A regional schools service lends coding sets to primary schools and mends them at its own bench. It needs a smart traffic coding kit for pupils from eight up. The kit has a car park whose barrier opens to a key tag, with a display and a spoken message. It also has a pedestrian crossing with a barrier, lamps, buzzer and push button, a traffic light with a countdown, and a street lamp that comes on at dusk. Two toy cars are pushed by hand from the desk into the car park and onto the crossing.

Four groups build and program at the same time, each at its own table, and then join their work on one desk. Pupils put the kit together and take it apart again each term, indoors. Lost and broken pieces are the usual repair, so the service wants to replace them singly with hand tools.

The schools already own chargers for 18650 cells, and add-on boards in one common format that the controller must accept.

The maker cuts sheet goods and solders its own circuit boards. It has no moulding machine, and its packers sort pieces but don't assemble them.

| Target or limit | Value |
|---|---|
| Kits a year | 3,000 |
| Price to the service | 150 euro |
| Desk for the joined layout | 700 x 500 mm |
| Height, moving pieces at their highest | 220 mm |
| Mass of the kit | 1,500 g |
| Supply | 7.4 V nominal, 18650 cells, charged outside the kit |
| Running time on one charge | 3 h |
| Access to cells | only with a tool |
| Hand press in the middle of any road surface | 30 N, no damage |
| Add-on board format | 68.6 x 53.3 mm; 3.2 mm holes at (14, 2.5), (66, 7.6), (66, 35.6), (15.2, 50.8); socket strips at 2.54 mm pitch |
| Repair | single pieces, hand tools |

## Design

**Four groups, one desk**

Four groups at four tables need four scenes that each run alone. One town board with one controller would be cheaper, but three groups would wait while one uploads. So each scene gets its own deck, controller, cells and switch. The car park and crossing are 232 x 168 mm, the traffic light and street lamp 100 x 100.

Joined, the two small decks stand in front of the crossing. The layout is 441 mm deep and about 520 wide, or 570 with the loops of lead.

**Where the cells go, and how high that lifts the road**

7.4 V means two 18650 cells in series per scene. On top of a small deck, a 41 mm wide holder beside the 53.3 mm controller would leave under 6 mm for a post. The holder therefore hangs below. It is 21 mm high with 1 mm of tape, so 27 mm legs leave 5 mm under it.

At the crossing the holder must pass under one of the barrier box's tabs, which reaches 5.5 mm below the deck. It hangs on 5.5 mm foam pads there, and only 0.5 mm remains.

The road is now 30 mm up, so cars need ramps. A 140 mm ramp at 11 degrees ends 0.3 mm below the road. At its foot the sheet's edge is a 2.9 mm step; if pupils can't push a car over it in a trial, it must be bevelled. A 7 degree ramp would be gentler, but two of them would make the layout about 600 mm deep on a 500 mm desk.

**Flat sheet instead of moulds**

The kit has 109 structural pieces in 32 shapes. At some 2,000 euro a mould, moulding them would cost 64,000 euro, or 21 euro a kit in the first year. That is too much of a 150 euro price, and the maker has no press. Laser cutting needs no tool, and a lost piece can be cut singly.

Acrylic cuts as well, but the decks and ramps alone hold 470 cm³. At 1.19 g/cm³ instead of about 0.5 for basswood plywood, they would add 325 g and take the kit to about 1,575 g. I choose 3 mm plywood, with the colour printed on one face before cutting.

Every piece must then be flat, with its joints in its outline. The sheet's thickness varies, so all slots follow the measured thickness of the batch.

**Joints that pupils can undo**

Glue would end single-piece repair, and screws in 3 mm plywood edges would split them. Three dry joints do most of the work:

- Legs, box sides and the tag reader's plate have a 12 mm tab that passes the deck and takes a cross peg.
- Posts and signs press two 7 mm tabs into slots 2.96 mm wide.
- Each post also drops over a cross plate with a half-lap, 6 mm deep in each piece. This gives it a 30 mm foot front to back instead of 3.

Tabs are 0.04 mm longer than their slots, so that a thumb seats them. That grip needs a test cut.

**The road under a hand**

The worst press is in the middle of a large deck, between legs 210 mm apart. If only half the width carries it, 30 N x 210 / 4 = 1,575 N mm. Over 84 x 3² / 6 = 126 mm³ that is 12.5 MPa, against roughly 30 MPa for thin basswood plywood. The deck dips, and a holder may touch the table first, which then helps to carry it.

A ramp's lower edge rests on the table, so its brackets, 190 mm apart, take about 16 N. Over half its width that is 16 x 190 / 4 / (70 x 3² / 6) = 7.2 MPa.

**The barriers**

The arm reaches 139 mm from its pivot, enough to close the road to two 32 mm wide cars side by side. Level, its lower edge is at most 16.5 mm above the road, and a car's roof is at 25. Raised, its tip is 52 + 139 = 191 mm above the desk.

The arm weighs about 2.7 g with its centre 66 mm out, so it asks 0.002 N m. A plain gearmotor would also need end switches and a driver. A 9 g servo has its own position control and gives 0.06 N m lasting and 0.18 at stall. A finger at the tip stops it with 0.18 / 0.139 = 1.3 N. The servo's own bush is bearing enough. At stall each ear screw takes 0.18 / 0.028 = 6.4 N.

The servo sits inside a plywood box behind a keyhole, on 4.5 mm spacers that hold its case 0.3 mm off the wall. Two small screws fix the arm to the horn, and a 7 mm bore lets a screwdriver reach the horn's centre screw.

**Cars from the same sheet**

Sides, panels, axles and wheels are all plywood. A 4 x 3 mm strip has a 5 mm diagonal and turns in a 5.5 mm hole. With 0.35 friction at 2.5 mm radius in a wheel of 7.5 mm radius, a car stands on slopes up to about 7 degrees. It rolls back on the 11 degree ramp if let go. The shorter layout costs this, and it stays open: the service must say whether cars have to stand there. If so, the ramp needs a stop.

**Boards and bought parts**

The controller keeps the given format and carries an ESP32. A shield plugged on top brings its pins to keyed sockets, and lifts off to free the strips for the schools' own boards. Three standoffs hold the controller: at the fourth hole a 6 mm screw head would hit the socket strip. Their 15 mm height clears the pegged leg tabs below, which rise 5.5 mm.

Sensors, lamps, button, buzzer, countdown, sound and tag reader are small boards, 24 mm wide with two screws 16 mm apart. The maker reflows and solders these boards, the controller and the shield. The 16 x 2 display, servos, lamp strip, cells and holders are bought.

**Leads that children plug in**

Module leads have keyed plugs at both ends; the lamp strip's lead is fixed to the strip. Every module socket has ground on pin 1 and 5 V on pin 2, so a wrong socket doesn't reverse a module's supply. On the large decks most leads run below and rise through a 25 mm hole beside or under the controller; on the small decks most run above. Servos have their own 5 V converter, fed from the cells alone, so the scene's switch always stops them.

**Building and mending**

Pupils peg the legs, screw on the controller, and plug on the shield. They bolt the servo to its plate, build the box round it, fit the arm, peg the box down and close the lid. The loaded holders are taped below. Modules are screwed to their posts before these are set in. Then come signs, figures, leads and ramps. Any post lifts out with its modules once its leads are unplugged.

**Check against the brief**

- Volume: 3,000 kits need no moulds or dies. Laser hours are to be tested.
- Price: not costed; parts, laser hours and soldering must be added up before release.
- Desk: met, about 570 x 441 mm of 700 x 500, or 645 wide with the car park's arm swung right over.
- Height: met, 191 of 220 mm with an arm upright.
- Mass: met by estimate, 1,250 of 1,500 g; to be weighed.
- Supply: met, two cells in series per scene.
- Running time: the hungriest scene is budgeted at 0.8 A from 5 V, its servo not counted. At 90 % conversion that is 0.6 A from 2.6 Ah, or 4.3 h. The required 3 h leaves the servo 0.35 A on average; at stall it takes 0.7 A. To be tested.
- Cell access: met, with one screw and two hooks on each cover.
- Hand press: 12.5 MPa on a deck and 7.2 on a ramp by the sums above, against roughly 30; to be tested, holders included.
- Board format: met in outline, holes and strips. The pins work at 3.3 V, so the schools must say which boards they own.
- Repair: met for the wooden pieces and whole modules. Holders and the lamp strip need fresh adhesive.

Weak spots remain. The crossing weighs about 3.4 N without its ramp, so it slides at 0.4 to 1 N on a smooth table. The button takes 0.74 N, and a hand may have to steady the deck. It needs rubber feet, which aren't in the model yet; the legs must shrink by their thickness. The crossing's holder has only 0.5 mm below it, so its foam mustn't sag; a loaded holder must hang on trial first. The sound decoder's pins must be compared with its data sheet before boards are ordered.

design.py (build123d, millimetres) builds the pieces and their assembly, and ends with product, the parts list, where each made piece names the folder of its shop programs. Its other words: bodies: what moves as one, the first standing still; joins: how the copies of a body hold; joints: a tree, each at 0 in the pose drawn; couples: gears, screws, belts and cables; cables: drawn only; order: each copy with the way it comes from, and how far; show: about six seconds of the product at work; beside: lies by the product; yearly: how many are made in a year; spec: the ratings, loads, sizes and flows of such a product; drives: what moves each axis; tools: tool points with their payload. Part 1 of 2:

FILE: design.py
"""Smart traffic coding kit: parking lot, crossing, traffic light and street light, with two cars."""

import math
from collections import defaultdict

from build123d import *


# Plywood and its dry joints
T = 3.0  # set to the measured thickness of each batch of sheet
GRIP = 0.04  # a tab or peg is so much longer than its slot, so that a thumb seats it
SLOT = T - GRIP  # width of the slots and laps that hold a post upright
TAB, TAB_PITCH = 7, 23
CROSS_TAB = 14  # a cross plate's one middle tab, which stays a sheet's thickness from the corner leg's slot
LOCK_TAB, LOCK_LENGTH = 12, 8.5  # a tab that takes a peg
PEG_SHANK, PEG_HEAD, PEG_LENGTH, PEG_SLIT = 8, 12, 8.5, (0.5, 4.5)
M3_HOLE, M2_HOLE = 3.2, 2.2
WINDOW = (10.5, 14.5)  # passes a four-way plug

# Decks
LEG_WIDTH, LEG_HEIGHT, LEG_NOTCH = 20, 27, (10, 3.6, 3.6)
LEG_INSET = (11, 6.5)
DECK_TOP = LEG_HEIGHT + T
LARGE_DECK, SMALL_DECK, DECK_CORNER = (232, 168), (100, 100), 5
PARKING, CROSSING, TRAFFIC, STREET = (0, 0), (274, -3.5), (275, -137), (407, -136)  # front left corners on the table
# Places on a deck: x, y and, where it matters, the turn
BOX_AT, BOX_WINDOW, BOX_WINDOW_PITCH = (30, 35), (12, 21), 21
PARKING_SIGN, CROSSING_SIGN, SMALL_SIGN = (208, 50.5), (214, 29), (19, 18.5)
PARKING_OFFICER, CROSSING_OFFICER, SMALL_OFFICER = (212, 25, -45), (197, 112, -45), (50, 6.5, 0)
PARKING_CONTROLLER, CROSSING_CONTROLLER, SMALL_CONTROLLER = (1, 118.5, 0), (3, 164, -90), (45, 84.7, -90)
PARKING_PORT, SMALL_PORT = (16, 87, 25), (65.5, 86, 20)  # round cable holes: x, y, diameter
CROSSING_PORT = (36, 148, 25)
PARKING_HOLDER, SMALL_HOLDER = (122, 143.5, 0), (57.5, 46, 0)  # each with its switch at the deck's edge
CROSSING_HOLDER = (24.5, 79.5, 90)
READER_AT, READER_WINDOW = (37.5, 87), (46, 87)
MAST_AT, MAST_WINDOW = (208, 146), (195, 156)
STRIP_AT, STRIP_WINDOW = (64, 76.5), (57, 76.5)
POST_AT, POST_WINDOW_X, POST_WINDOW_PITCH = (19, 81.5), 30, 18
SMALL_SENSOR = (16.3, 50, 180)
TAG_AT = (95, 192, 180)  # the key tag lies behind the parking deck

# Ramp and infrared sensor stands
RAMP, RAMP_CORNER, RAMP_ANGLE, RAMP_GAP = (232, 140), 10, 11, 0.3
RAMP_SLOT = (21, 131.5)
RAMP_SENSOR, RAMP_WINDOW = (34.5, 70, 0), (9.3, 70)
RAMP_BRACKET_WIDTH, RAMP_BRACKET_NOSE = 16, (4, 5)
SENSOR_PLATE, SENSOR_PLATE_SHIFT, SENSOR_WINDOW = (39, 27), 5, (18, 18)
SENSOR_BRACKET, SENSOR_SLOT_X, SENSOR_SLOT_PITCH = 10, -8, 18

# Servo box and barrier
BOX, BOX_CORNER, BOX_SIDE_PITCH = (50, 38, 32), 3, 42
LID_WINDOW, LID_WINDOW_AT = (13.5, 10), (11, -8.8)
PIVOT_HEIGHT = 22
ARM_REACH, ARM_WIDTH, ARM_HUB, ARM_BORE = 139, 11, 16, 7
ARM_OCTAGON, ARM_OCTAGON_AT = 22, 66
ARM_HOLES, ARM_HOLE = (8.5, 12.5), 1.5  # two 1.4 tapping screws pass the arm and bite in the horn
PARKING_LIFT, CROSSING_LIFT = 3, 1

# Posts; heights count from the face that they stand on
FLARE, HALF_LAP, CROSS_TOP = 13, 6, 13
DISPLAY_POST, DISPLAY_HEIGHT, DISPLAY_REACH, DISPLAY_HEAD = 30, 92, 98, 42
DISPLAY_AT, DISPLAY_WINDOW, VOICE_HEIGHT = (54.5, 71), (72.2, 25), 32
MAST_WIDTH, MAST_HEIGHT, MAST_REACH = 24, 120, 61
MAST_SIGNAL, MAST_BUZZER, MAST_BUTTON = (-25, 108, 180), (0, 83, -90), (0, 40.5, 90)
MAST_EYE = (0, 109, 11, 15.5)  # cable window: x, height, width, length
TRAFFIC_WIDTH, TRAFFIC_HEIGHT, TRAFFIC_REACH, TRAFFIC_HEAD = 15, 121, 69, 48
TRAFFIC_SIGNAL, TRAFFIC_DIGITS = (-35, 109, 180), (-35, 84.5, 180)
TRAFFIC_EYE = (-6.5, 99, 11, 18.5)
STREET_WIDTH, STREET_HEIGHT = 17, 111
STREET_ARM = [(-14, 112, 90), (-45.5, 123.5, 6), (-44, 94.5, 6), (-26, 96.5, 60), (-STREET_WIDTH / 2, 94.5, 9)]
STREET_EYE = (-1, 99, 10.5, 15.5)
LAMP_ROOT, LAMP_TILT, LAMP_LAP = (-39.7, 108.7), 8, 5
LAMP_LENGTH, LAMP_WIDTHS, LAMP_MODULE = 62, (32, 42), 39
READER_PLATE, READER_HEIGHT = (24, 50), 13
SIGN_POST, SIGN_COLLAR, SIGN_WIDTH, SIGN_BAND, SIGN_APEX = 10, 15, 40, (49, 54.5), 89.5
OFFICER_TAB = 8
# Outlines of the figures, anticlockwise from the tab: x, height, corner radius
OFFICER = [(6.5, 0), (7.5, 3.5), (9, 0), (19, 0), (19, 3, 1), (17.5, 5), (19, 11), (23, 9.5, 3), (27.5, 12, 4), (29, 21, 12), (24, 28.5), (23.5, 31.5, 1), (17, 36.5), (17, 41, 3), (12.5, 46.5, 15), (5.5, 51.5, 3), (-5, 47, 7), (-6, 41.5), (-12.5, 42, 8), (-18, 37, 4), (-15.5, 31.5, 3), (-8, 30.5), (-7, 17.5, 30), (-4.5, 6.5), (-6, 3.5, 2), (-5, 0)]
CADET = [(5, 0), (5, 7), (7.5, 7), (7.5, 0), (18, 0, 1), (18, 4, 2), (13, 5.5), (13, 7.5), (19.5, 7.5), (20, 10), (23.5, 8.5, 2), (28, 12, 4), (29, 20.5, 12), (25.5, 26), (25, 29.5, 1), (17.5, 36), (19, 40.5, 3), (15, 47, 7), (7, 49.5, 9), (1.5, 46.5, 3), (0.5, 44), (-1.5, 43, 1), (-1.5, 38.5), (-9, 39.5, 8), (-15.5, 35.5, 4), (-13, 29.5, 3), (-7, 29), (-5, 8.5), (0, 8), (0, 5.5), (-6.5, 5, 2), (-6.5, 0, 1)]

# Cars; lengths count forward from the rear axle and heights up from it
WHEELBASE, WHEEL, CAR_INSIDE, CAR_TAB = 32.5, 15, 19, 4.8
WHEEL_BITE = 0.03
CAR_SIDE = [(-12.5, 0, 1), (43, 0, 1), (42.5, 10.3, 1.5), (27.5, 11), (20.7, 17.5, 1), (4.7, 17.5, 1), (-3.8, 10.3), (-12.5, 10.3, 1)]
AXLE_BOSS, AXLE_HOLE, AXLE_WIDTH, AXLE_PLAY = 11.4, 5.5, 4, 0.6
# Panels: place of the tab's middle, and the panel's length
CAR_FLOOR, CAR_ROOF, CAR_BONNET = (12.2, 4.7, 40.5), (12.7, 16, 16), (32.2, 9.4, 9.4)
CAR_FLOOR_SHIFT, CAR_ENDS, CAR_END_HEIGHT, CAR_END_LENGTH = 2, (-9.2, 39.4), 5.2, 10
RED_CAR, BLUE_CAR = (95.5, 57.5), (141.5, 56.3)  # rear axles on the ramp

# Circuit boards
PCB, PIN_HOLE, PIN, PIN_TAIL, PITCH = 1.6, 1.0, 0.64, 2.9, 2.54
# Uno R3 outline, holes and socket strips (middle x, y, ways)
UNO = [(0, 0, 1), (66, 0, 1), (66, 2.5), (68.6, 5.1), (68.6, 37.8), (66, 40.4), (66, 51.8), (64.5, 53.3), (0, 53.3, 1)]
UNO_HOLES = [(14, 2.5), (66, 7.6), (66, 35.6), (15.2, 50.8)]
UNO_STRIPS = [(36.83, 2.54, 8), (57.15, 2.54, 6), (54.61, 50.8, 8), (30.23, 50.8, 10)]
STANDOFF, STRIP_HEIGHT = 15, 8.5
# DC-005 socket for a 5.5 x 2.1 plug: mouth ahead of the rear blade, width, height; blades at x, y, turn
JACK_AT, JACK, JACK_PINS = (9.2, 7.6), (13.7, 9, 11), [(0, 0, 90), (-6, 0, 90), (-3, -4.7, 0)]
JACK_AXIS, JACK_FLANGE, JACK_BACK, JACK_BLADE, JACK_SLOT = 6.5, 3.5, 0.8, (2.4, 0.4, 3.5), (3, 1)
PORT_X, PORT_PITCH = 18, 7.2
# The shield's sockets by column: y, ways, and the pin or bus of each row
PORTS = [(13.5, 3, [None, "IO18", "IO35", "IO34", "IO36", "IO39", "IO26"]),
         (26, 3, ["IO12", "IO25", "IO27", "IO13", "IO5", "IO19", "IO23"]),
         (40.5, 4, ["I2C-1", "SIGNAL", "I2C5V-1", "UART0", "I2C5V-2", "I2C-2", "UART2"])]
SERVO_PORTS = {"IO13": (8, 26), "IO4": (8, 40.5)}
# Modules: x counts from the two screw holes, away from the socket
MODULE_WIDTH, MODULE_HOLES, MODULE_BACK, MODULE_SHORT, MODULE_LONG, MODULE_CORNER = 24, 16, 12, 20, 34, 2
SOCKET_X, PIN_WINDOW, PIN_WINDOW_X = -3.5, (6, 10), -4.4
SHORT_RELIEF, LONG_RELIEF, RELIEF_WIDTH = (3, 19), (7, 31), 14
SIGNAL_LEDS, LAMP_LED = {"Green": 11.5, "Yellow": 19.5, "Red": 27.5}, 11
INFRARED_LEDS = {"Infrared emitter": (17.5, -6.5), "Infrared receiver": (17.5, 6.5)}
BUTTON_X, BUTTON_PINS, BUTTON_STROKE = 10.5, (12.5, 5), 0.3
BUTTON_LEG, BUTTON_HOLE = (0.3, 1), 1.3
DIGITS_X, DIGITS, DIGITS_ROWS, DIGITS_HOLE = 18.5, (30, 14, 7.2), 10.16, 0.8
SPEAKER_X, SPEAKER, SPEAKER_PINS = 8.5, (15, 5), 7.6
CARD_X, CARD_HOLDER, CARD, CARD_OUT = 24.3, (11.4, 12, 1.42), (15, 11, 0.76), 4  # microSD

# Bought units
XH_PITCH, XH_END, XH_DEPTH, XH_HEIGHT, XH_WALL, XH_FLOOR, XH_PLUG_TOP = 2.5, 4.9, 5.75, 7, 0.8, 1.5, 9.5  # JST XH
XH_SETBACK, XH_TAIL, CONTACT_GRIP = 2, 3.4, 0.04
SERVO, SERVO_OFFSET, SERVO_BOSS, SERVO_GEAR_BOSS = (22.5, 12, 22.5), 5.4, 11.7, (-6, 5.5)  # SG90
SERVO_EARS, SERVO_EAR_DROP, SERVO_EAR, SERVO_HOLES, SERVO_BOSS_HEIGHT = 32, 4.2, 2.5, 28, 4
SPLINE, SPLINE_TEETH, SPLINE_TOP, SERVO_PLUG = 4.8, 20, 7.8, 14
SERVO_SPACER = 4.5  # between each ear and the plate, so that the case stands clear
HORN_HUB, HORN_FOOT, HORN_TOP, HORN_BLADE, HORN_WEB = 6.8, 5, 9.5, 1.5, 0.9
LCD, LCD_HOLES, LCD_BEZEL, LCD_VIEW = (80, 36), (75, 31), (71.2, 24.2, 6.8), (64.5, 14.5)  # 1602
LCD_SOCKET, SPACER = (-24, 7.5), 3
STRIP_LEDS, STRIP_PITCH, STRIP_WIDTH, STRIP_THICKNESS = 7, 16.7, 10, 0.5
HOLDER_HEIGHT, HOLDER_WALL, CELL_PITCH, CELL_BAY, CELL_SPRING = 21, 1, 19.8, 19, 4
HOLDERS = {"Battery holder": (95, 43), "Short holder": (82, 41)}  # the short one fits a small deck
COVER_BOSS, COVER_HOOK, COVER_SINK = (7, 7, 3), (1, 6, 1), 2  # a screw at one end and two hooks at the other lock the cover
SWITCH_INSET = 11
TAPE, TAPE_PITCH = (20, 40), 60  # a strip across each end of a holder
TAPES = {"Tape": 1, "Foam pad": LOCK_LENGTH - T}  # the pads let a holder pass under the box's tabs
PAD_SHIFT = 6.5  # along the holder, so that the pads miss the box's tab, peg and windows and the controller's screws
CELL = (18.5, 69)  # 18650 with button top and protection board
TAG, TAG_EYE = (32, 4), (18, 12, 4.5)  # key tag: disc and thickness; its eye's place, boss and hole
WIRE = 1.2

ON_BASE = (Align.CENTER, Align.CENTER, Align.MIN)
UNDER = (Align.CENTER, Align.CENTER, Align.MAX)
FOOT = (TAB_PITCH + TAB + GRIP) / 2
ARCH = (TAB_PITCH - TAB - GRIP) / 2


def spot(x, y, turn=0, z=0):
    return Location((x, y, z), (0, 0, turn))


def row(count, pitch):
    return [(k - (count - 1) / 2) * pitch for k in range(count)]


def mirrored(half):
    return half + [(-x, *rest) for x, *rest in reversed(half) if x]


def outline(corners):
    """A face through corners (x, y) or (x, y, radius)."""
    with BuildSketch() as shape:
        Polygon(*[c[:2] for c in corners], align=None)
        for x, y, *radius in corners:
            if radius:
                fillet(shape.vertices().sort_by_distance((x, y, 0))[0], radius[0])
    return shape.sketch


def foot(lap=True):
    """Right half of a post's or sign's foot: the half-lap for a cross plate, and a tab."""
    return [(SLOT / 2, HALF_LAP), (SLOT / 2, 0)] * lap + [(ARCH, 0), (ARCH, -T), (FOOT, -T, 0.5), (FOOT, 0)]


def post_foot(width):
    """The flared foot, from the post's left edge round to its right."""
    half = foot() + [(width / 2, FLARE)]
    return [(-x, *rest) for x, *rest in reversed(half)] + half


def slot_pair(x, y):
    with BuildSketch() as slots:
        with Locations((x, y)), GridLocations(TAB_PITCH, 0, 2, 1):
            Rectangle(TAB, SLOT)
    return slots.sketch


def post_seat(x, y):
    """Slots for a post's two tabs, and between them for its cross plate's."""
    with BuildSketch() as slots:
        add(slot_pair(x, y))
        with Locations((x, y)):
            Rectangle(SLOT, CROSS_TAB)
    return slots.sketch


def lock_tab():
    """A tab that hangs from y = 0, passes a deck and takes a peg behind it."""
    with BuildSketch() as tab:
        add(outline(mirrored([((LOCK_TAB + GRIP) / 2, -LOCK_LENGTH, 1), ((LOCK_TAB + GRIP) / 2, 0)])))
        with Locations((0, -1.5 * T)):
            Rectangle(PEG_SHANK, T, mode=Mode.SUBTRACT)
    return tab.sketch


def module_seat(at, relief):
    """Two screw holes, and the windows that clear a module's soldered leads."""
    with BuildSketch() as seat:
        with Locations(spot(*at)):
            with GridLocations(0, MODULE_HOLES, 1, 2):
                Circle(M3_HOLE / 2)
            with Locations((PIN_WINDOW_X, 0)):
                Rectangle(*PIN_WINDOW)
            with Locations((sum(relief) / 2, 0)):
                Rectangle(relief[1] - relief[0], RELIEF_WIDTH)
    return seat.sketch


def leg_places(size):
    return [(x, y) for y in (LEG_INSET[1], size[1] - LEG_INSET[1]) for x in (LEG_INSET[0], size[0] - LEG_INSET[0])]


def deck_blank(size, sign, officer, controller, holes, port):
    """What all decks have: slots for legs, sign and officer, the controller's holes and the round cable hole."""
    with BuildSketch() as deck:
        RectangleRounded(*size, DECK_CORNER, align=(Align.MIN, Align.MIN))
        with Locations(*leg_places(size)):
            Rectangle(LOCK_TAB, T, mode=Mode.SUBTRACT)
        add(slot_pair(*sign), mode=Mode.SUBTRACT)
        with Locations(spot(*officer)):
            Rectangle(OFFICER_TAB, SLOT, mode=Mode.SUBTRACT)
        with Locations(spot(*controller)), Locations(*UNO_HOLES[:holes]):
            Circle(M3_HOLE / 2, mode=Mode.SUBTRACT)
        with Locations(port[:2]):
            Circle(port[2] / 2, mode=Mode.SUBTRACT)
    return deck.sketch


def box_seat():
    with BuildSketch() as seat:
        with Locations(BOX_AT):
            with GridLocations(BOX_SIDE_PITCH, 0, 2, 1):
                Rectangle(T, LOCK_TAB)
            with GridLocations(BOX_WINDOW_PITCH, 0, 2, 1):
                Rectangle(*BOX_WINDOW)
    return seat.sketch


def sensor_slots(at):
    with BuildSketch() as slots:
        with Locations(spot(*at)), Locations((SENSOR_SLOT_X, 0)), GridLocations(0, SENSOR_SLOT_PITCH, 1, 2):
            Rectangle(TAB, T)
    return slots.sketch


# Decks and ramp


def make_parking_deck():
    with BuildPart() as deck:
        with BuildSketch():
            add(deck_blank(LARGE_DECK, PARKING_SIGN, PARKING_OFFICER, PARKING_CONTROLLER, 3, PARKING_PORT))
            add(box_seat(), mode=Mode.SUBTRACT)
            with Locations(READER_AT):
                Rectangle(T, LOCK_TAB, mode=Mode.SUBTRACT)
            with Locations(READER_WINDOW):
                Rectangle(*WINDOW, mode=Mode.SUBTRACT)
        extrude(amount=T)
    return deck.part


def make_crossing_deck():
    with BuildPart() as deck:
        with BuildSketch():
            add(deck_blank(LARGE_DECK, CROSSING_SIGN, CROSSING_OFFICER, CROSSING_CONTROLLER, 3, CROSSING_PORT))
            add(box_seat(), mode=Mode.SUBTRACT)
            add(post_seat(*MAST_AT), mode=Mode.SUBTRACT)
            with Locations(MAST_WINDOW):
                Rectangle(*WINDOW, rotation=90, mode=Mode.SUBTRACT)
            with Locations(STRIP_WINDOW):
                Rectangle(WINDOW[0], WINDOW[0], mode=Mode.SUBTRACT)
        extrude(amount=T)
    return deck.part


def make_small_deck():
    with BuildPart() as deck:
        with BuildSketch():
            add(deck_blank(SMALL_DECK, SMALL_SIGN, SMALL_OFFICER, SMALL_CONTROLLER, 4, SMALL_PORT))
            add(post_seat(*POST_AT), mode=Mode.SUBTRACT)
            with Locations((POST_WINDOW_X, POST_AT[1])), GridLocations(0, POST_WINDOW_PITCH, 1, 2):
                Rectangle(*WINDOW, rotation=90, mode=Mode.SUBTRACT)
            add(sensor_slots(SMALL_SENSOR), mode=Mode.SUBTRACT)
        extrude(amount=T)
    return deck.part


def make_leg():
    """Drawn from its shoulder, with the foot toward +y."""
    mouth, root, depth = LEG_NOTCH
    with BuildPart() as leg:
        with BuildSketch():
            add(outline(mirrored([(LEG_WIDTH / 2, 0, 1), (LEG_WIDTH / 2, LEG_HEIGHT, 1), (mouth / 2, LEG_HEIGHT, 1), (root / 2, LEG_HEIGHT - depth, 1)])))
            add(lock_tab())
        extrude(amount=T)
    return leg.part


def make_peg():
    """The slit lets the shank spring into its slot."""
    shank, tip = (PEG_SHANK + GRIP) / 2, PEG_LENGTH - T
    with BuildPart() as peg:
        with BuildSketch():
            add(outline(mirrored([(PEG_HEAD / 2, -T, 1.2), (PEG_HEAD / 2, 0, 1.2), (shank, 0), (shank, tip, 2)])))
            with Locations((0, tip)):
                Rectangle(*PEG_SLIT, align=(Align.CENTER, Align.MAX), mode=Mode.SUBTRACT)
        extrude(amount=T)
    return peg.part


def make_ramp():
    with BuildPart() as ramp:
        with BuildSketch():
            RectangleRounded(*RAMP, RAMP_CORNER, align=(Align.MIN, Align.MIN))
            with Locations(RAMP_SLOT, (RAMP[0] - RAMP_SLOT[0], RAMP_SLOT[1])):
                Rectangle(T, TAB, mode=Mode.SUBTRACT)
            with Locations(RAMP_WINDOW):
                Rectangle(*WINDOW, mode=Mode.SUBTRACT)
            add(sensor_slots(RAMP_SENSOR), mode=Mode.SUBTRACT)
        extrude(amount=T)
    return ramp.part


def make_ramp_bracket():
    """Drawn from the ramp's lower edge. It stands on the table, and its nose lies loose under the deck."""
    slope, (nose, nose_depth) = math.radians(RAMP_ANGLE), RAMP_BRACKET_NOSE
    middle, edge = RAMP_SLOT[1] * math.cos(slope), RAMP[1] * math.cos(slope)
    front, back, top = middle - RAMP_BRACKET_WIDTH / 2, middle + RAMP_BRACKET_WIDTH / 2, edge * math.tan(slope)
    with BuildPart() as bracket:
        with BuildSketch():
            add(outline([(front, 0, 1), (back, 0, 1), (back, top - nose_depth, 1), (edge + nose, top - nose_depth, 1), (edge + nose, top, 1), (edge, top), (front, front * math.tan(slope))]))
            with Locations(spot(0, 0, RAMP_ANGLE)), Locations((RAMP_SLOT[1], 0)):
                Rectangle(TAB + GRIP, 2 * T)
        extrude(amount=T)
    return bracket.part


def make_sensor_plate():
    with BuildPart() as plate:
        with BuildSketch():
            with Locations((SENSOR_PLATE_SHIFT, 0)):
                RectangleRounded(*SENSOR_PLATE, 3)
            add(module_seat((0, 0, 0), (SHORT_RELIEF[0] + 1, SHORT_RELIEF[1])), mode=Mode.SUBTRACT)
            with Locations((SHORT_RELIEF[0] + 1, 0)):
                Rectangle(*SENSOR_WINDOW, align=(Align.MIN, Align.CENTER), mode=Mode.SUBTRACT)
            add(sensor_slots((0, 0, 0)), mode=Mode.SUBTRACT)
        extrude(amount=T)
    return plate.part


def make_sensor_bracket():
    with BuildPart() as bracket:
        with BuildSketch():
            Rectangle(SENSOR_BRACKET, SENSOR_BRACKET)
            RectangleRounded(TAB + GRIP, SENSOR_BRACKET + 2 * T, 0.6)
        extrude(amount=T)
    return bracket.part


# Servo box and barrier


def box_wall():
    with BuildSketch() as wall:
        RectangleRounded(BOX[0], BOX[2], BOX_CORNER, align=(Align.CENTER, Align.MIN))
        with Locations((0, BOX[2] / 2)), GridLocations(BOX_SIDE_PITCH, 0, 2, 1):
            Rectangle(T, TAB, mode=Mode.SUBTRACT)
    return wall.sketch


def make_box_front():
    with BuildPart() as wall:
        extrude(box_wall(), amount=T)
    return wall.part


def make_servo_plate():
    """The box's back wall, with a keyhole for the servo's gear boss."""
    with BuildPart() as wall:
        with BuildSketch():
            add(box_wall())
            with Locations((SERVO_OFFSET, PIVOT_HEIGHT)):
                Circle(SERVO_BOSS / 2 + 0.2, mode=Mode.SUBTRACT)
                with Locations((SERVO_GEAR_BOSS[0] / 2, 0)):
                    SlotCenterToCenter(-SERVO_GEAR_BOSS[0], SERVO_GEAR_BOSS[1] + 0.5, mode=Mode.SUBTRACT)
            with Locations((0, PIVOT_HEIGHT)), GridLocations(SERVO_HOLES, 0, 2, 1):
                Circle(M2_HOLE / 2, mode=Mode.SUBTRACT)
        extrude(amount=T)
    return wall.part


def make_box_side():
    half = BOX[1] / 2 - T
    with BuildPart() as wall:
        with BuildSketch():
            add(outline(mirrored([(half, 0), (half, BOX[2], BOX_CORNER)])))
            with Locations((0, BOX[2] / 2)):
                RectangleRounded(BOX[1], TAB + GRIP, 0.5)
            with Locations((0, BOX[2])):
                RectangleRounded(TAB + GRIP, 2 * T, 0.5)
            add(lock_tab())
        extrude(amount=T)
    return wall.part


def box_lid():
    with BuildSketch() as lid:
        RectangleRounded(*BOX[:2], BOX_CORNER)
        with GridLocations(BOX_SIDE_PITCH, 0, 2, 1):
            Rectangle(T, TAB, mode=Mode.SUBTRACT)
    return lid.sketch


def make_crossing_lid():
    with BuildPart() as lid:
        extrude(box_lid(), amount=T)
    return lid.part


def make_parking_lid():
    with BuildPart() as lid:
        with BuildSketch():
            add(box_lid())
            add(post_seat(0, 0), mode=Mode.SUBTRACT)
            with Locations((0, LID_WINDOW_AT[1])), GridLocations(2 * LID_WINDOW_AT[0], 0, 2, 1):
                Rectangle(*LID_WINDOW, mode=Mode.SUBTRACT)
        extrude(amount=T)
    return lid.part


def make_barrier_arm():
    with BuildPart() as arm:
        with BuildSketch():
            RectangleRounded(ARM_REACH, ARM_WIDTH, 1, align=(Align.MIN, Align.CENTER))
            Circle(ARM_HUB / 2)
            with Locations((ARM_OCTAGON_AT, 0)):
                RegularPolygon(ARM_OCTAGON / 2, 8, major_radius=False, rotation=22.5)
            Circle(ARM_BORE / 2, mode=Mode.SUBTRACT)
        extrude(amount=T)
        with Locations(*[(x, 0, T) for x in ARM_HOLES]):
            Hole(ARM_HOLE / 2)
    return arm.part


# Posts, signs and figures


def make_cross_plate():
    tab = (CROSS_TAB + GRIP) / 2
    with BuildPart() as plate:
        extrude(outline(mirrored([(tab, -T, 0.5), (tab, 0), (FOOT, 0), (CROSS_TOP / 2, 2 * HALF_LAP, 1), (SLOT / 2, 2 * HALF_LAP), (SLOT / 2, HALF_LAP)])), amount=T)
    return plate.part


def make_display_bracket():
    chin = DISPLAY_HEIGHT - DISPLAY_HEAD
    with BuildPart() as bracket:
        with BuildSketch():
            add(outline(post_foot(DISPLAY_POST)[1:-1] + [(FOOT, chin), (DISPLAY_REACH, chin, 5), (DISPLAY_REACH, DISPLAY_HEIGHT, 5), (-FOOT, DISPLAY_HEIGHT, 10)]))
            with Locations(DISPLAY_AT):
                Rectangle(*DISPLAY_WINDOW, mode=Mode.SUBTRACT)
                with GridLocations(*LCD_HOLES, 2, 2):
                    Circle(M3_HOLE / 2, mode=Mode.SUBTRACT)
            with Locations((0, VOICE_HEIGHT)), GridLocations(MODULE_HOLES, 0, 2, 1):
                Circle(M3_HOLE / 2, mode=Mode.SUBTRACT)
        extrude(amount=T)
    return bracket.part


def make_crossing_mast():
    edge, chin = MAST_WIDTH / 2, MAST_HEIGHT - MODULE_WIDTH
    with BuildPart() as mast:
        with BuildSketch():
            add(outline(post_foot(MAST_WIDTH) + [(edge, MAST_HEIGHT, 3), (-MAST_REACH, MAST_HEIGHT, 3), (-MAST_REACH, chin, 3), (-edge, chin)]))
            for at, relief in ((MAST_SIGNAL, LONG_RELIEF), (MAST_BUZZER, SHORT_RELIEF), (MAST_BUTTON, SHORT_RELIEF)):
                add(module_seat(at, relief), mode=Mode.SUBTRACT)
            with Locations(MAST_EYE[:2]):
                Rectangle(*MAST_EYE[2:], mode=Mode.SUBTRACT)
        extrude(amount=T)
    return mast.part


def make_traffic_post():
    edge, chin = TRAFFIC_WIDTH / 2, TRAFFIC_HEIGHT - TRAFFIC_HEAD
    with BuildPart() as post:
        with BuildSketch():
            add(outline(post_foot(TRAFFIC_WIDTH) + [(edge, TRAFFIC_HEIGHT, 8), (-TRAFFIC_REACH, TRAFFIC_HEIGHT, 3), (-TRAFFIC_REACH, chin, 3), (-edge, chin)]))
            for at in (TRAFFIC_SIGNAL, TRAFFIC_DIGITS):
                add(module_seat(at, LONG_RELIEF), mode=Mode.SUBTRACT)
            with Locations(TRAFFIC_EYE[:2]):
                Rectangle(*TRAFFIC_EYE[2:], mode=Mode.SUBTRACT)
        extrude(amount=T)
    return post.part


def make_street_post():
    with BuildPart() as post:
        with BuildSketch():
            add(outline(post_foot(STREET_WIDTH) + [(STREET_WIDTH / 2, STREET_HEIGHT, 4)] + STREET_ARM))
            with Locations(STREET_EYE[:2]):
                Rectangle(*STREET_EYE[2:], mode=Mode.SUBTRACT)
            with Locations(spot(*LAMP_ROOT, -LAMP_TILT)):
                Rectangle(2 * LAMP_LAP, SLOT, align=(Align.MAX, Align.CENTER), mode=Mode.SUBTRACT)
        extrude(amount=T)
    return post.part


def make_lamp_plate():
    narrow, wide = (w / 2 for w in LAMP_WIDTHS)
    with BuildPart() as plate:
        with BuildSketch():
            add(outline([(0, -narrow, 5), (LAMP_LENGTH, -wide, 6), (LAMP_LENGTH, wide, 6), (0, narrow, 5)]))
            Rectangle(2 * LAMP_LAP, SLOT, mode=Mode.SUBTRACT)
            add(module_seat((LAMP_MODULE, 0, 0), SHORT_RELIEF), mode=Mode.SUBTRACT)
        extrude(amount=T)
    return plate.part


def make_reader_plate():
    with BuildPart() as plate:
        with BuildSketch():
            RectangleRounded(*READER_PLATE, 2, align=(Align.CENTER, Align.MIN))
            add(lock_tab())
            add(module_seat((0, READER_HEIGHT, 90), (SHORT_RELIEF[0], MODULE_LONG)), mode=Mode.SUBTRACT)
        extrude(amount=T)
    return plate.part


def make_sign():
    stem = [(SIGN_COLLAR / 2, FLARE), (SIGN_POST / 2, FLARE), (SIGN_POST / 2, SIGN_BAND[0])]
    triangle = [(SIGN_WIDTH / 2, SIGN_BAND[0]), (SIGN_WIDTH / 2, SIGN_BAND[1], 2), (0, SIGN_APEX, 2.5)]
    with BuildPart() as sign:
        extrude(outline(mirrored(foot(lap=False) + stem + triangle)), amount=T)
    return sign.part


def figure(corners):
    tab = (OFFICER_TAB + GRIP) / 2
    return outline([(-tab, 0), (-tab, -T, 0.5), (tab, -T, 0.5), (tab, 0)] + corners)


def make_officer():
    with BuildPart() as officer:
        extrude(figure(OFFICER), amount=T)
    return officer.part


def make_cadet():
    with BuildPart() as cadet:
        extrude(figure(CADET), amount=T)
    return cadet.part


# Cars


def make_car_side():
    with BuildPart() as side:
        with BuildSketch():
            add(outline(CAR_SIDE))
            with Locations((0, 0), (WHEELBASE, 0)):
                Circle(AXLE_BOSS / 2)
                Circle(AXLE_HOLE / 2, mode=Mode.SUBTRACT)
            with Locations(CAR_FLOOR[:2]):
                Rectangle(CAR_TAB, T, mode=Mode.SUBTRACT)
            with Locations(*[(x, y + T / 2) for x, y, _ in (CAR_ROOF, CAR_BONNET)]):
                Rectangle(CAR_TAB, 2 * T, mode=Mode.SUBTRACT)
            with Locations(*[(x, CAR_END_HEIGHT) for x in CAR_ENDS]):
                Rectangle(T, CAR_TAB, mode=Mode.SUBTRACT)
        extrude(amount=T)
    return side.part


def car_panel(length, shift=0):
    with BuildSketch() as panel:
        with Locations((0, shift)):
            Rectangle(CAR_INSIDE, length)
        RectangleRounded(CAR_INSIDE + 2 * T, CAR_TAB + GRIP, 0.4)
    return panel.sketch


def make_car_floor():
    with BuildPart() as panel:
        extrude(car_panel(CAR_FLOOR[2], CAR_FLOOR_SHIFT), amount=T)
    return panel.part


def make_car_roof():
    with BuildPart() as panel:
        extrude(car_panel(CAR_ROOF[2]), amount=T)
    return panel.part


def make_car_bonnet():
    with BuildPart() as panel:
        extrude(car_panel(CAR_BONNET[2]), amount=T)
    return panel.part


def make_car_end():
    with BuildPart() as panel:
        extrude(car_panel(CAR_END_LENGTH), amount=T)
    return panel.part


TRACK = CAR_INSIDE + 2 * T + 2 * AXLE_PLAY


def make_axle():
    with BuildPart() as axle:
        with BuildSketch():
            Rectangle(TRACK, AXLE_WIDTH)
            RectangleRounded(TRACK + 2 * T, T + GRIP, 0.4)
        extrude(amount=T)
    return axle.part


def make_wheel():
    with BuildPart() as wheel:
        with BuildSketch():
            Circle(WHEEL / 2)
            Rectangle(T, T, mode=Mode.SUBTRACT)
        extrude(amount=T)
    return wheel.part


# Circuit boards, bare, with the holes of the parts that are pieces of their own


def ports():
    """Each socket of the shield: name, x, y, ways."""
    return [(name, PORT_X + k * PORT_PITCH, y, ways) for y, ways, names in PORTS for k, name in enumerate(names) if name]


def strip_pins():
    return [(x + dx, y) for x, y, ways in UNO_STRIPS for dx in row(ways, PITCH)]


def led_pins(x, y=0):
    return [(x, y + dy) for dy in row(2, PITCH)]


def module_blank(reach, ways, pins=(), hole=PIN_HOLE):
    with BuildSketch() as board:
        with Locations(((reach - MODULE_BACK) / 2, 0)):
            RectangleRounded(reach + MODULE_BACK, MODULE_WIDTH, MODULE_CORNER)
        with GridLocations(0, MODULE_HOLES, 1, 2):
            Circle(M3_HOLE / 2, mode=Mode.SUBTRACT)
        with Locations(*[(SOCKET_X, y) for y in row(ways, XH_PITCH)]):
            Circle(PIN_HOLE / 2, mode=Mode.SUBTRACT)
        for pin in pins:
            with Locations(pin):
                Circle(hole / 2, mode=Mode.SUBTRACT)
    return board.sketch


def make_controller():
    with BuildPart() as board:
        with BuildSketch():
            add(outline(UNO))
            with Locations(*UNO_HOLES):
                Circle(M3_HOLE / 2, mode=Mode.SUBTRACT)
            with Locations(*strip_pins()):
                Circle(PIN_HOLE / 2, mode=Mode.SUBTRACT)
            with Locations(JACK_AT), Locations(*[spot(*pin) for pin in JACK_PINS]):
                SlotOverall(*JACK_SLOT, mode=Mode.SUBTRACT)
        extrude(amount=PCB)
    return board.part


def make_shield():
    sockets = [(x, y + dy) for _, x, y, ways in ports() for dy in row(ways, XH_PITCH)]
    servos = [(x, y + dy) for x, y in SERVO_PORTS.values() for dy in row(3, PITCH)]
    with BuildPart() as board:
        with BuildSketch():
            add(outline(UNO))
            with Locations(*strip_pins(), *sockets, *servos):
                Circle(PIN_HOLE / 2, mode=Mode.SUBTRACT)
        extrude(amount=PCB)
    return board.part


def make_signal_board():
    with BuildPart() as board:
        extrude(module_blank(MODULE_LONG, 4, [p for x in SIGNAL_LEDS.values() for p in led_pins(x)]), amount=PCB)
    return board.part


def make_digit_board():
    with BuildPart() as board:
        extrude(module_blank(MODULE_LONG, 4, [(DIGITS_X + x, y) for x in row(6, PITCH) for y in row(2, DIGITS_ROWS)], DIGITS_HOLE), amount=PCB)
    return board.part


def make_voice_board():
    with BuildPart() as board:
        extrude(module_blank(MODULE_LONG, 4, [(SPEAKER_X, y) for y in row(2, SPEAKER_PINS)]), amount=PCB)
    return board.part


def make_reader_board():
    with BuildPart() as board:
        extrude(module_blank(MODULE_LONG, 4), amount=PCB)
    return board.part


def make_infrared_board():
    with BuildPart() as board:
        extrude(module_blank(MODULE_SHORT, 3, [p for at in INFRARED_LEDS.values() for p in led_pins(*at)]), amount=PCB)
    return board.part


def make_button_board():
    with BuildPart() as board:
        extrude(module_blank(MODULE_SHORT, 3, [(BUTTON_X + x, y) for x in row(2, BUTTON_PINS[0]) for y in row(2, BUTTON_PINS[1])], BUTTON_HOLE), amount=PCB)
    return board.part


def make_buzzer_board():
    with BuildPart() as board:
        extrude(module_blank(MODULE_SHORT, 3), amount=PCB)
    return board.part


def make_light_sensor_board():
    with BuildPart() as board:
        extrude(module_blank(MODULE_SHORT, 3), amount=PCB)
    return board.part


def make_lamp_board():
    with BuildPart() as board:
        extrude(module_blank(MODULE_SHORT, 3, led_pins(LAMP_LED)), amount=PCB)
    return board.part


# Bought: connectors


def xh_length(ways):
    return (ways - 1) * XH_PITCH + XH_END


def xh_housing(ways):
    """Open toward +z, with two keyways in one wall."""
    with BuildPart() as housing:
        Box(xh_length(ways), XH_DEPTH, XH_HEIGHT, align=ON_BASE)
        with BuildSketch(Plane.XY.offset(XH_FLOOR)):
            Rectangle(xh_length(ways) - 2 * XH_WALL, XH_DEPTH - 2 * XH_WALL)
            with Locations((0, XH_DEPTH / 2)), GridLocations((ways - 1) * XH_PITCH, 0, 2, 1):
                Rectangle(1.2, XH_DEPTH, mode=Mode.ADD)
        extrude(amount=XH_HEIGHT, mode=Mode.SUBTRACT)
        with Locations((0, 0, XH_FLOOR)), GridLocations(XH_PITCH, 0, ways, 1):
            Box(PIN, PIN, 4, align=ON_BASE)
    return housing.part


def make_socket(ways):
    with BuildPart() as socket:
        add(xh_housing(ways))
        with GridLocations(XH_PITCH, 0, ways, 1):
            Cylinder(PIN / 2, XH_TAIL, align=UNDER)
    return socket.part


SIDE_ENTRY = Plane((-XH_SETBACK, 0, XH_DEPTH / 2), x_dir=(0, -1, 0), z_dir=(-1, 0, 0)).location


def make_side_socket(ways):
    """The upright housing laid on its side, with bare bent pins and no feet beside them."""
    with BuildPart() as socket:
        add(SIDE_ENTRY * xh_housing(ways))
        with GridLocations(0, XH_PITCH, 1, ways):
            with Locations((0, 0, XH_DEPTH / 2)):
                Cylinder(PIN / 2, XH_DEPTH / 2 + XH_TAIL, align=UNDER)
            with Locations((-XH_SETBACK, 0, XH_DEPTH / 2)):
                Box(XH_SETBACK + PIN, PIN, PIN, align=(Align.MIN, Align.CENTER, Align.CENTER))
    return socket.part


def make_plug(ways):
    with BuildPart() as plug:
        with BuildSketch(Plane.XY.offset(XH_FLOOR)):
            Rectangle(xh_length(ways) - 2 * XH_WALL, XH_DEPTH - 2 * XH_WALL + CONTACT_GRIP)
            with Locations((0, XH_DEPTH / 2 - XH_WALL)), GridLocations((ways - 1) * XH_PITCH, 0, 2, 1):
                Rectangle(1, 1.4)
            with GridLocations(XH_PITCH, 0, ways, 1):
                Rectangle(PIN, PIN, mode=Mode.SUBTRACT)
        extrude(amount=XH_PLUG_TOP - XH_FLOOR - 1)
        with Locations((0, 0, XH_PLUG_TOP)):
            Box(xh_length(ways), XH_DEPTH - 1, 1, align=UNDER)
    return plug.part


def make_socket_strip(ways):
    with BuildPart() as strip:
        Box(ways * PITCH, PITCH, STRIP_HEIGHT, align=ON_BASE)
        with GridLocations(PITCH, 0, ways, 1):
            Cylinder(PIN / 2, PIN_TAIL, align=UNDER)
            with Locations((0, 0, STRIP_HEIGHT)):
                Box(PIN, PIN - CONTACT_GRIP, 6.5, align=UNDER, mode=Mode.SUBTRACT)
    return strip.part


def make_pin_strip(ways):
    with BuildPart() as strip:
        Box(ways * PITCH, PITCH, PITCH, align=ON_BASE)
        with GridLocations(PITCH, 0, ways, 1):
            Cylinder(PIN / 2, PIN_TAIL, align=UNDER)
            Box(PIN, PIN, PITCH + 6, align=ON_BASE)
    return strip.part


def make_servo_plug():
    with BuildPart() as plug:
        Box(3 * PITCH, PITCH, SERVO_PLUG, align=ON_BASE)
        with GridLocations(PITCH, 0, 3, 1):
            Box(PIN, PIN - CONTACT_GRIP, 7, align=ON_BASE, mode=Mode.SUBTRACT)
    return plug.part


JACK_MOUTH = Plane((-JACK[0], 0, JACK_AXIS), x_dir=(0, 0, 1), z_dir=(-1, 0, 0))


def make_jack():
    length, width, height = JACK
    with BuildPart() as jack:
        with Locations((-length, 0)):
            Box(JACK_FLANGE, width, height, align=(Align.MIN, Align.CENTER, Align.MIN))
            Box(length + JACK_BACK, width, JACK_AXIS, align=(Align.MIN, Align.CENTER, Align.MIN))
        with BuildSketch(JACK_MOUTH):
            Circle(4)
        extrude(amount=-length)
        with BuildSketch(JACK_MOUTH):
            Circle((5.5 - CONTACT_GRIP) / 2)
            Circle(1, mode=Mode.SUBTRACT)
        extrude(amount=-10, mode=Mode.SUBTRACT)
        with Locations(*[spot(*pin) for pin in JACK_PINS]):
            Box(*JACK_BLADE[:2], 2 * JACK_BLADE[2])
    return jack.part


def dc_barrel():
    with BuildSketch() as barrel:
        Circle(5.5 / 2)
        Circle(2.1 / 2, mode=Mode.SUBTRACT)
    return barrel.sketch


STRAIGHT_PLUG, ANGLED_PLUG = 30, (4, 12)


def make_straight_plug():
    with BuildPart() as plug:
        with BuildSketch(Plane.XZ):
            Polygon((0, 0), (4.5, 0), (4.5, 17), (3, 20), (2.2, STRAIGHT_PLUG), (0, STRAIGHT_PLUG), align=None)
            with Locations(*[(2, z) for z in (22, 24.5, 27)]):  # grooves of the bend relief
                Rectangle(2, 1, align=(Align.MIN, Align.CENTER), mode=Mode.SUBTRACT)
        revolve(axis=Axis.Z)
        extrude(dc_barrel(), amount=-9.5)
    return plug.part


def make_angled_plug():
    with BuildPart() as plug:
        Cylinder(4.2, 2 * ANGLED_PLUG[0], align=ON_BASE)
        fillet(plug.edges().sort_by(Axis.Z)[-1], 1)
        with BuildSketch(Plane((0, 0, ANGLED_PLUG[0]), z_dir=(0, 1, 0))):
            Circle(2.5)
        extrude(amount=ANGLED_PLUG[1])
        extrude(dc_barrel(), amount=-9.5)
    return plug.part


# Bought: lamps, displays, button and speaker


def led_lens():
    with BuildPart() as lens:
        Cylinder(2.5, 8.6, align=ON_BASE)
        fillet(lens.edges().sort_by(Axis.Z)[-1], 2.4)
        Cylinder(2.9, 1, align=ON_BASE)
    return lens.part


def make_led():
    with BuildPart() as led:
        add(led_lens())
        with Locations(*led_pins(0)):
            Cylinder(0.3, PIN_TAIL, align=UNDER)
    return led.part


def make_side_led():
    """Its legs are bent so that it looks out past the board's end."""
    reach, rise = 3, 1.5
    with BuildPart() as led:
        add(Location((reach, 0, rise), (0, 90, 0)) * led_lens())
        with Locations(*led_pins(0)):
            with Locations((0, 0, rise)):
                Cylinder(0.3, rise + PIN_TAIL, align=UNDER)
            with Locations((-0.45, 0, 0)):
                Box(reach - 0.6, 0.9, 0.3, align=(Align.MIN, Align.CENTER, Align.MIN))
            with Locations((-0.45, 0, rise)):
                Box(reach + 0.6, 0.5, 0.5, align=(Align.MIN, Align.CENTER, Align.CENTER))
    return led.part


def make_digits():
    with BuildPart() as digits:
        Box(*DIGITS, align=ON_BASE)
        with BuildSketch(Plane.XY.offset(DIGITS[2])):
            with GridLocations(DIGITS[0] / 4, 0, 4, 1):
                with GridLocations(0, 4.2, 1, 3):
                    Rectangle(3, 0.8)
                with GridLocations(4.2, 4.2, 2, 2):
                    Rectangle(0.8, 3.2)
                with Locations((-3.2, 4.3)):
                    Circle(0.45)
        extrude(amount=-0.3, mode=Mode.SUBTRACT)
        with GridLocations(PITCH, DIGITS_ROWS, 6, 2):
            Cylinder(0.25, PIN_TAIL, align=UNDER)
    return digits.part


def make_speaker():
    with BuildPart() as speaker:
        Cylinder(SPEAKER[0] / 2, SPEAKER[1], align=ON_BASE)
        fillet(speaker.edges().sort_by(Axis.Z)[-1], 1)
        with BuildSketch(Plane.XY.offset(SPEAKER[1])):
            Circle(0.6)
            with PolarLocations(3, 6):
                Circle(0.6)
        extrude(amount=-1, mode=Mode.SUBTRACT)
        with GridLocations(0, SPEAKER_PINS, 1, 2):
            Cylinder(0.3, PIN_TAIL, align=UNDER)
    return speaker.part


CARD_AT = (CARD_HOLDER[0] / 2 + CARD_OUT - CARD[0] / 2, 0, CARD_HOLDER[2] / 2)


def make_card_holder():
    with BuildPart() as holder:
        Box(*CARD_HOLDER, align=ON_BASE)
        with Locations(CARD_AT):
            Box(*CARD[:2], CARD[2] - CONTACT_GRIP, mode=Mode.SUBTRACT)
    return holder.part


def make_memory_card():
    with BuildPart() as card:
        Box(*CARD)
        fillet(card.edges().filter_by(Axis.Z), 0.8)
        with Locations((CARD[0] / 2 - 1.2, 0, CARD[2] / 2)):  # the ridge for a fingernail
            Box(1.6, CARD[1] - 1, 0.24, align=ON_BASE)
    return card.part


def make_key_tag():
    reach, boss, hole = TAG_EYE
    with BuildPart() as tag:
        with BuildSketch():
            Circle(TAG[0] / 2)
            with Locations((reach, 0)):
                Circle(boss / 2)
            lean = (TAG[0] - boss) / 2 / reach
            rim = [(x + d / 2 * lean, d / 2 * math.sqrt(1 - lean**2)) for x, d in ((0, TAG[0]), (reach, boss))]
            Polygon(*[(x, -y) for x, y in rim], *reversed(rim), align=None)
            with Locations((reach, 0)):
                Circle(hole / 2, mode=Mode.SUBTRACT)
        extrude(amount=TAG[1])
    return tag.part


def make_button_switch():
    with BuildPart() as switch:
        Box(12, 12, 4, align=ON_BASE)
        with Locations((0, 0, 1)):
            Box(4, 4, 3, align=ON_BASE, mode=Mode.SUBTRACT)
        with Locations((0, 0, 2)), GridLocations(*BUTTON_PINS, 2, 2):
            Box(*BUTTON_LEG, 2 + PIN_TAIL, align=UNDER)
        with Locations((0, 0, 2)), GridLocations(BUTTON_PINS[0] - 0.5, BUTTON_PINS[1], 2, 2):
            Box(0.5, BUTTON_LEG[1], BUTTON_LEG[0], align=UNDER)
        with Locations((0, 0, 4)), GridLocations(9, 9, 2, 2):
            Cylinder(0.7, 0.3, align=ON_BASE)
    return switch.part


def make_button_cap():
    with BuildPart() as cap:
        with Locations((0, 0, 6)):
            Cylinder(5.7, 5.8, align=ON_BASE)
            fillet(cap.edges().sort_by(Axis.Z)[-1], 0.8)
            Cylinder(6.5, 1.5, align=ON_BASE)
            Box(3.9, 3.9, 5 - BUTTON_STROKE, align=UNDER)
    return cap.part


LCD_BACK = 2 * PCB + PITCH


def make_display_board():
    """The display's own board, with the I2C adapter on its back."""
    with BuildPart() as board:
        with BuildSketch():
            Rectangle(*LCD)
            with GridLocations(*LCD_HOLES, 2, 2):
                Circle(M3_HOLE / 2, mode=Mode.SUBTRACT)
        extrude(amount=-PCB)
        with Locations((-12, LCD_HOLES[1] / 2, -PCB)):
            Box(16 * PITCH, PITCH, PITCH, align=UNDER)
        with BuildSketch(Plane.XY.offset(-LCD_BACK)):
            with Locations((-12, LCD_SOCKET[1])):
                Rectangle(41.5, 19)
            with Locations(LCD_SOCKET), GridLocations(0, XH_PITCH, 1, 4):
                Circle(PIN_HOLE / 2, mode=Mode.SUBTRACT)
        extrude(amount=PCB)
        with Locations((-2, 5, -LCD_BACK)):
            Box(10.3, 7.5, 2.4, align=UNDER)
    return board.part


def make_display_bezel():
    with BuildPart() as bezel:
        Box(*LCD_BEZEL, align=ON_BASE)
        Box(LCD_BEZEL[0] - 1.2, LCD_BEZEL[1] - 1.2, LCD_BEZEL[2] - 0.6, align=ON_BASE, mode=Mode.SUBTRACT)
        with BuildSketch():
            RectangleRounded(*LCD_VIEW, 1)
        extrude(amount=LCD_BEZEL[2], mode=Mode.SUBTRACT)
    return bezel.part

def make_display_glass():
    with BuildPart() as glass:
        Box(LCD_BEZEL[0] - 1.2, LCD_BEZEL[1] - 1.2, LCD_BEZEL[2] - 0.6, align=ON_BASE)
    return glass.part


def make_led_strip():
    with BuildPart() as strip:
        Box(STRIP_LEDS * STRIP_PITCH, STRIP_WIDTH, STRIP_THICKNESS, align=(Align.MIN, Align.CENTER, Align.MIN))
        with Locations((1.5, 0, 0)):
            Box(3, STRIP_WIDTH - 2, 2, align=ON_BASE)
        with Locations(*[((k + 0.5) * STRIP_PITCH + 4, 0, STRIP_THICKNESS) for k in range(STRIP_LEDS)]):
            Box(0.8, 1.6, 0.8, align=ON_BASE)
    return strip.part


def make_strip_led():
    with BuildPart() as led:
        Box(5, 5, 1.6, align=ON_BASE)
        with Locations((0, 0, 1.6)):
            Hole(2, 0.3)
    return led.part


# Bought: servo, drawn along its shaft from the top of its case


def spline():
    with BuildSketch() as teeth:
        turns = [k * math.pi / SPLINE_TEETH for k in range(2 * SPLINE_TEETH)]
        Polygon(*[((SPLINE / 2 - k % 2 * 0.25) * math.cos(a), (SPLINE / 2 - k % 2 * 0.25) * math.sin(a)) for k, a in enumerate(turns)], align=None)
    return teeth.sketch


def make_servo_case():
    with BuildPart() as case:
        with Locations((-SERVO_OFFSET, 0)):
            Box(*SERVO, align=UNDER)
        fillet(case.edges().filter_by(Axis.Z), 0.8)
        with BuildSketch(Plane.XY.offset(-SERVO_EAR_DROP)):
            with Locations((-SERVO_OFFSET, 0)):
                RectangleRounded(SERVO_EARS, SERVO[1], 1)
                with GridLocations(SERVO_HOLES, 0, 2, 1):
                    Circle(M2_HOLE / 2, mode=Mode.SUBTRACT)
        extrude(amount=-SERVO_EAR)
        with BuildSketch():
            Circle(SERVO_BOSS / 2)
            with Locations((SERVO_GEAR_BOSS[0] / 2, 0)):
                SlotCenterToCenter(-SERVO_GEAR_BOSS[0], SERVO_GEAR_BOSS[1])
        extrude(amount=SERVO_BOSS_HEIGHT)
        Cylinder(SPLINE / 2 + 0.05, SERVO_BOSS_HEIGHT, align=ON_BASE, mode=Mode.SUBTRACT)
        Cylinder(4.85, SERVO_BOSS_HEIGHT - 1, align=ON_BASE, mode=Mode.SUBTRACT)
    return case.part


def make_servo_output():
    """The last gear with its splined shaft."""
    with BuildPart() as output:
        with Locations((0, 0, 0.05)):
            Cylinder(4.7, SERVO_BOSS_HEIGHT - 1.1, align=ON_BASE)
            Cylinder(SPLINE / 2, HORN_FOOT - 0.3, align=ON_BASE)
        extrude(spline(), amount=SPLINE_TOP)
        Cylinder(SPLINE / 2, 0.05, align=ON_BASE, mode=Mode.SUBTRACT)
        with Locations((0, 0, SPLINE_TOP)):
            Hole(1, 5)
    return output.part


def make_horn():
    with BuildPart() as horn:
        with Locations((0, 0, HORN_FOOT)):
            Cylinder(HORN_HUB / 2, HORN_TOP - HORN_FOOT, align=ON_BASE)
        with BuildSketch(Plane.XY.offset(HORN_TOP)):
            add(outline([(0, -3), (17, -1.9, 1.7), (17, 1.9, 1.7), (0, 3)]))
            with Locations(*[(x, 0) for x in (6.5, 10.5, 14.5, *ARM_HOLES)]):
                Circle(0.5, mode=Mode.SUBTRACT)
        extrude(amount=-HORN_BLADE)
        extrude(spline(), amount=SPLINE_TOP, mode=Mode.SUBTRACT)
        with Locations((0, 0, HORN_TOP)):
            CounterBoreHole(M2_HOLE / 2, 2.3, HORN_TOP - SPLINE_TOP - HORN_WEB)
    return horn.part


# Bought: supply


def switch_chamber(length, width):
    start, end = CELL_SPRING + CELL[1] + 2 - length / 2, length / 2 - 1.5
    with BuildSketch() as chamber:
        with Locations(((start + end) / 2, 0)):
            RectangleRounded(end - start, width - 4, 1.5)
    return chamber.sketch


def cover_screw(length):
    return length / 2 - COVER_BOSS[0] / 2 - 0.5, 0, COVER_SINK - HOLDER_HEIGHT


def make_holder(length, width, side_switch=False):
    """Hangs from z = 0, open below; the switch sits in the chamber at +x, in its end wall or its side."""
    back, minus = 1.5 - length / 2, CELL_SPRING - length / 2
    plus = minus + CELL[1]
    with BuildPart() as holder:
        with BuildSketch():
            RectangleRounded(length, width, 3)
        extrude(amount=HOLDER_WALL - HOLDER_HEIGHT)
        with BuildSketch(Plane.XY.offset(-HOLDER_WALL)):
            with Locations(((back + plus + 1) / 2, 0)), GridLocations(0, CELL_PITCH, 1, 2):
                Rectangle(plus + 1 - back, CELL_BAY)
            add(switch_chamber(length, width))
        extrude(amount=-HOLDER_HEIGHT, mode=Mode.SUBTRACT)
        for start, end in ((back, minus), (plus, plus + 1)):
            with BuildSketch(Plane((start, 0, -HOLDER_HEIGHT / 2), x_dir=(0, 1, 0), z_dir=(1, 0, 0))):
                with GridLocations(CELL_PITCH, 0, 2, 1):
                    Circle(3)
            extrude(amount=end - start)
        with Locations(spot(length / 2 - SWITCH_INSET, width / 2, 90, -HOLDER_HEIGHT / 2) if side_switch else (length / 2, -SWITCH_INSET, -HOLDER_HEIGHT / 2)):
            Box(1, 9, 4.5, mode=Mode.SUBTRACT)
            with Locations((0, 2, 0)):
                Box(2.6, 3, 3)
        seat = HOLDER_WALL + COVER_BOSS[2] - HOLDER_HEIGHT
        with Locations((length / 2, 0, seat)):
            Box(*COVER_BOSS[:2], -seat, align=(Align.MAX, Align.CENTER, Align.MIN))
            Box(*COVER_BOSS, align=(Align.MAX, Align.CENTER, Align.MAX), mode=Mode.SUBTRACT)
        with Locations((*cover_screw(length)[:2], seat)):
            Cylinder(0.8, 7, align=ON_BASE, mode=Mode.SUBTRACT)
        with Locations((back, 0, HOLDER_WALL + COVER_HOOK[2] - HOLDER_HEIGHT)), GridLocations(0, CELL_PITCH, 1, 2):
            Box(2, COVER_HOOK[1] + 0.4, COVER_HOOK[2] + 0.2, align=(Align.MAX, Align.CENTER, Align.MIN), mode=Mode.SUBTRACT)
    return holder.part


def make_holder_cover(length, width):
    with BuildPart() as cover:
        with BuildSketch(Plane.XY.offset(-HOLDER_HEIGHT)):
            RectangleRounded(length, width, 3)
        extrude(amount=HOLDER_WALL)
        with Locations((length / 2, 0, HOLDER_WALL - HOLDER_HEIGHT)):
            Box(*COVER_BOSS, align=(Align.MAX, Align.CENTER, Align.MIN))
        with Locations(Location((*cover_screw(length)[:2], -HOLDER_HEIGHT), (180, 0, 0))):
            CounterBoreHole(M2_HOLE / 2, 2.2, COVER_SINK)
        with Locations((1.5 - length / 2, 0, HOLDER_WALL - HOLDER_HEIGHT)), GridLocations(0, CELL_PITCH, 1, 2):
            Box(*COVER_HOOK[:2], 2 * COVER_HOOK[2], align=(Align.MIN, Align.CENTER, Align.MIN))
            with Locations((0, 0, COVER_HOOK[2])):
                Box(*COVER_HOOK, align=(Align.MAX, Align.CENTER, Align.MIN))
    return cover.part


def make_cell():
    with BuildPart() as cell:
        Cylinder(CELL[0] / 2, CELL[1] - 1.2, align=ON_BASE)
        chamfer(cell.edges().filter_by(GeomType.CIRCLE), 0.4)
        Cylinder(3.3, CELL[1], align=ON_BASE)
    return cell.part


def make_tape(thickness):
    with BuildPart() as tape:
        Box(*TAPE, thickness, align=ON_BASE)
    return tape.part


# Bought: fasteners


def make_screw(d, length, head, height, crown=None):
    """A cross-recessed screw; crown is the radius that rounds its head."""
    with BuildPart() as screw:
        Cylinder(head / 2, height, align=ON_BASE)
        fillet(screw.edges().sort_by(Axis.Z)[-1], crown or 0.55 * height)
        Cylinder(d / 2, length, align=UNDER)
        chamfer(screw.edges().sort_by(Axis.Z)[0], d / 9)
        with BuildSketch(Plane.XY.offset(height)):
            Rectangle(d, d / 4)
            Rectangle(d / 4, d)
        extrude(amount=-0.6 * height, mode=Mode.SUBTRACT)
    return screw.part


def make_nut(d, flats, height):
    with BuildPart() as nut:
        with BuildSketch():
            RegularPolygon(flats / 2, 6, major_radius=False)
            Circle(d / 2, mode=Mode.SUBTRACT)
        extrude(amount=height)
    return nut.part


def make_spacer(bore, outside, length):
    with BuildPart() as spacer:
        Cylinder(outside / 2, length, align=ON_BASE)
        Cylinder(bore / 2, length, align=ON_BASE, mode=Mode.SUBTRACT)
    return spacer.part


# Where each copy lies, what holds it, and when it goes in

places, joins, order, cables = defaultdict(list), [], [], []
bodies, joints, couples, drives, tools = {"table": []}, [], [], [], []
UP, FORWARD, FLIP = (0, 0, 1), (0, 1, 0), Rotation(180, 0, 0)


def numbers(vector):
    return [round(v, 4) for v in vector]


def point(at, *local):
    return (at * Pos(*local)).position


def way(at, local):
    return point(at, *local) - at.position


def facing_front(x, y, z=0, turn=0):
    """A plate that stands on x, y with its printed face toward -y."""
    return spot(x, y, turn, z) * Location((0, T / 2, 0), (90, 0, 0))


def facing_right(x, y, z=0):
    return facing_front(x, y, z, 90)


def copy(name, at):
    places[name].append(at)
    return f"{name}-{len(places[name])}"


def step(steps, names, at, along=UP, travel=15):
    steps.append({"put": list(names), "from": numbers(way(at, along)), "travel": travel} if steps else {"put": list(names)})


def put(steps, name, ats, along=UP, into=(), how="press", travel=15):
    """One step: copies of a piece come in along their own axis, and are joined to those named."""
    ats = ats if isinstance(ats, list) else [ats]
    names = [copy(name, at) for at in ats]
    step(steps, names, ats[0], along, travel)
    joins.extend([a, b, how] for a in names for b in into)
    return names


def put_group(steps, inner, name, at, along=UP, travel=15):
    order.append({"group": name, "steps": inner})
    step(steps, ["@" + name], at, along, travel)


def bolt(steps, seat, holes, top, bottom, screw, nut="Nut M3"):
    put(steps, screw, [seat * Pos(x, y, top) for x, y in holes])
    put(steps, nut, [seat * spot(x, y, 90, bottom) * FLIP for x, y in holes])


def peg(steps, at, name, side=1):
    """Locks the tab of the plate that lies at at; the head is on its printed face, or on its back."""
    seat = Plane((0, -1.5 * T - side * T / 2, T * (side > 0)), x_dir=(1, 0, 0), z_dir=(0, side, 0)).location
    put(steps, "Peg", at * seat, (0, -1, 0), [name], travel=6)


def plug_in(steps, at, ways, socket):
    """Gives the end of a lead."""
    put(steps, f"Plug {ways}", at, into=socket, travel=7)
    return at * Pos(0, 0, XH_PLUG_TOP)


def module(steps, name, seat, ways, parts=()):
    """A module with its socket, plug and large parts, laid on its seat; gives the end of its lead."""
    inner, top = [], seat * Pos(0, 0, PCB)
    board = put(inner, name, seat)
    for part, at in parts:
        names = put(inner, part, top * Pos(*at), into=board, how="solder")
        if part == "Card holder":
            put(inner, "Memory card", top * Pos(*at) * Pos(CARD_AT), (1, 0, 0), names)
        if part == "Button switch":
            bodies["button"] = [copy("Button cap", top * Pos(*at))]
            inner[-1]["put"] = names + bodies["button"]
            joints.append({"name": "button", "type": "slide", "on": "table", "moves": "button", "at": numbers(point(top, *at)), "axis": numbers(way(top, (0, 0, -1))), "range": [0, BUTTON_STROKE], "holds_by": names + bodies["button"]})
    socket = put(inner, f"Side socket {ways}", top * Pos(SOCKET_X, 0), into=board, how="solder")
    end = plug_in(inner, top * Pos(SOCKET_X, 0) * SIDE_ENTRY, ways, socket)
    put_group(steps, inner, board[0].lower(), seat)
    return end


MODULE_SCREWS = [(0, y) for y in row(2, MODULE_HOLES)]


def bolted_module(steps, name, plate, at, ways, parts=()):
    seat = plate * spot(*at, T)
    end = module(steps, name, seat, ways, parts)
    bolt(steps, seat, MODULE_SCREWS, PCB, -T, "Screw M3x8")
    return end


def signal(steps, plate, at):
    return bolted_module(steps, "Signal board", plate, at, 4, [(f"{colour} LED", (x, 0)) for colour, x in SIGNAL_LEDS.items()])


def infrared_stand(steps, floor, at, base):
    here, inner = floor * spot(*at), []
    brackets = put(steps, "Sensor bracket", [here * facing_front(SENSOR_SLOT_X, y, SENSOR_BRACKET / 2) for y in row(2, SENSOR_SLOT_PITCH)], FORWARD, base)
    at = here * Pos(0, 0, SENSOR_BRACKET)
    plate = put(inner, "Sensor plate", at, into=brackets)
    end = bolted_module(inner, "Infrared board", at, (0, 0, 0), 3, INFRARED_LEDS.items())
    put_group(steps, inner, plate[0].lower(), at)
    return end
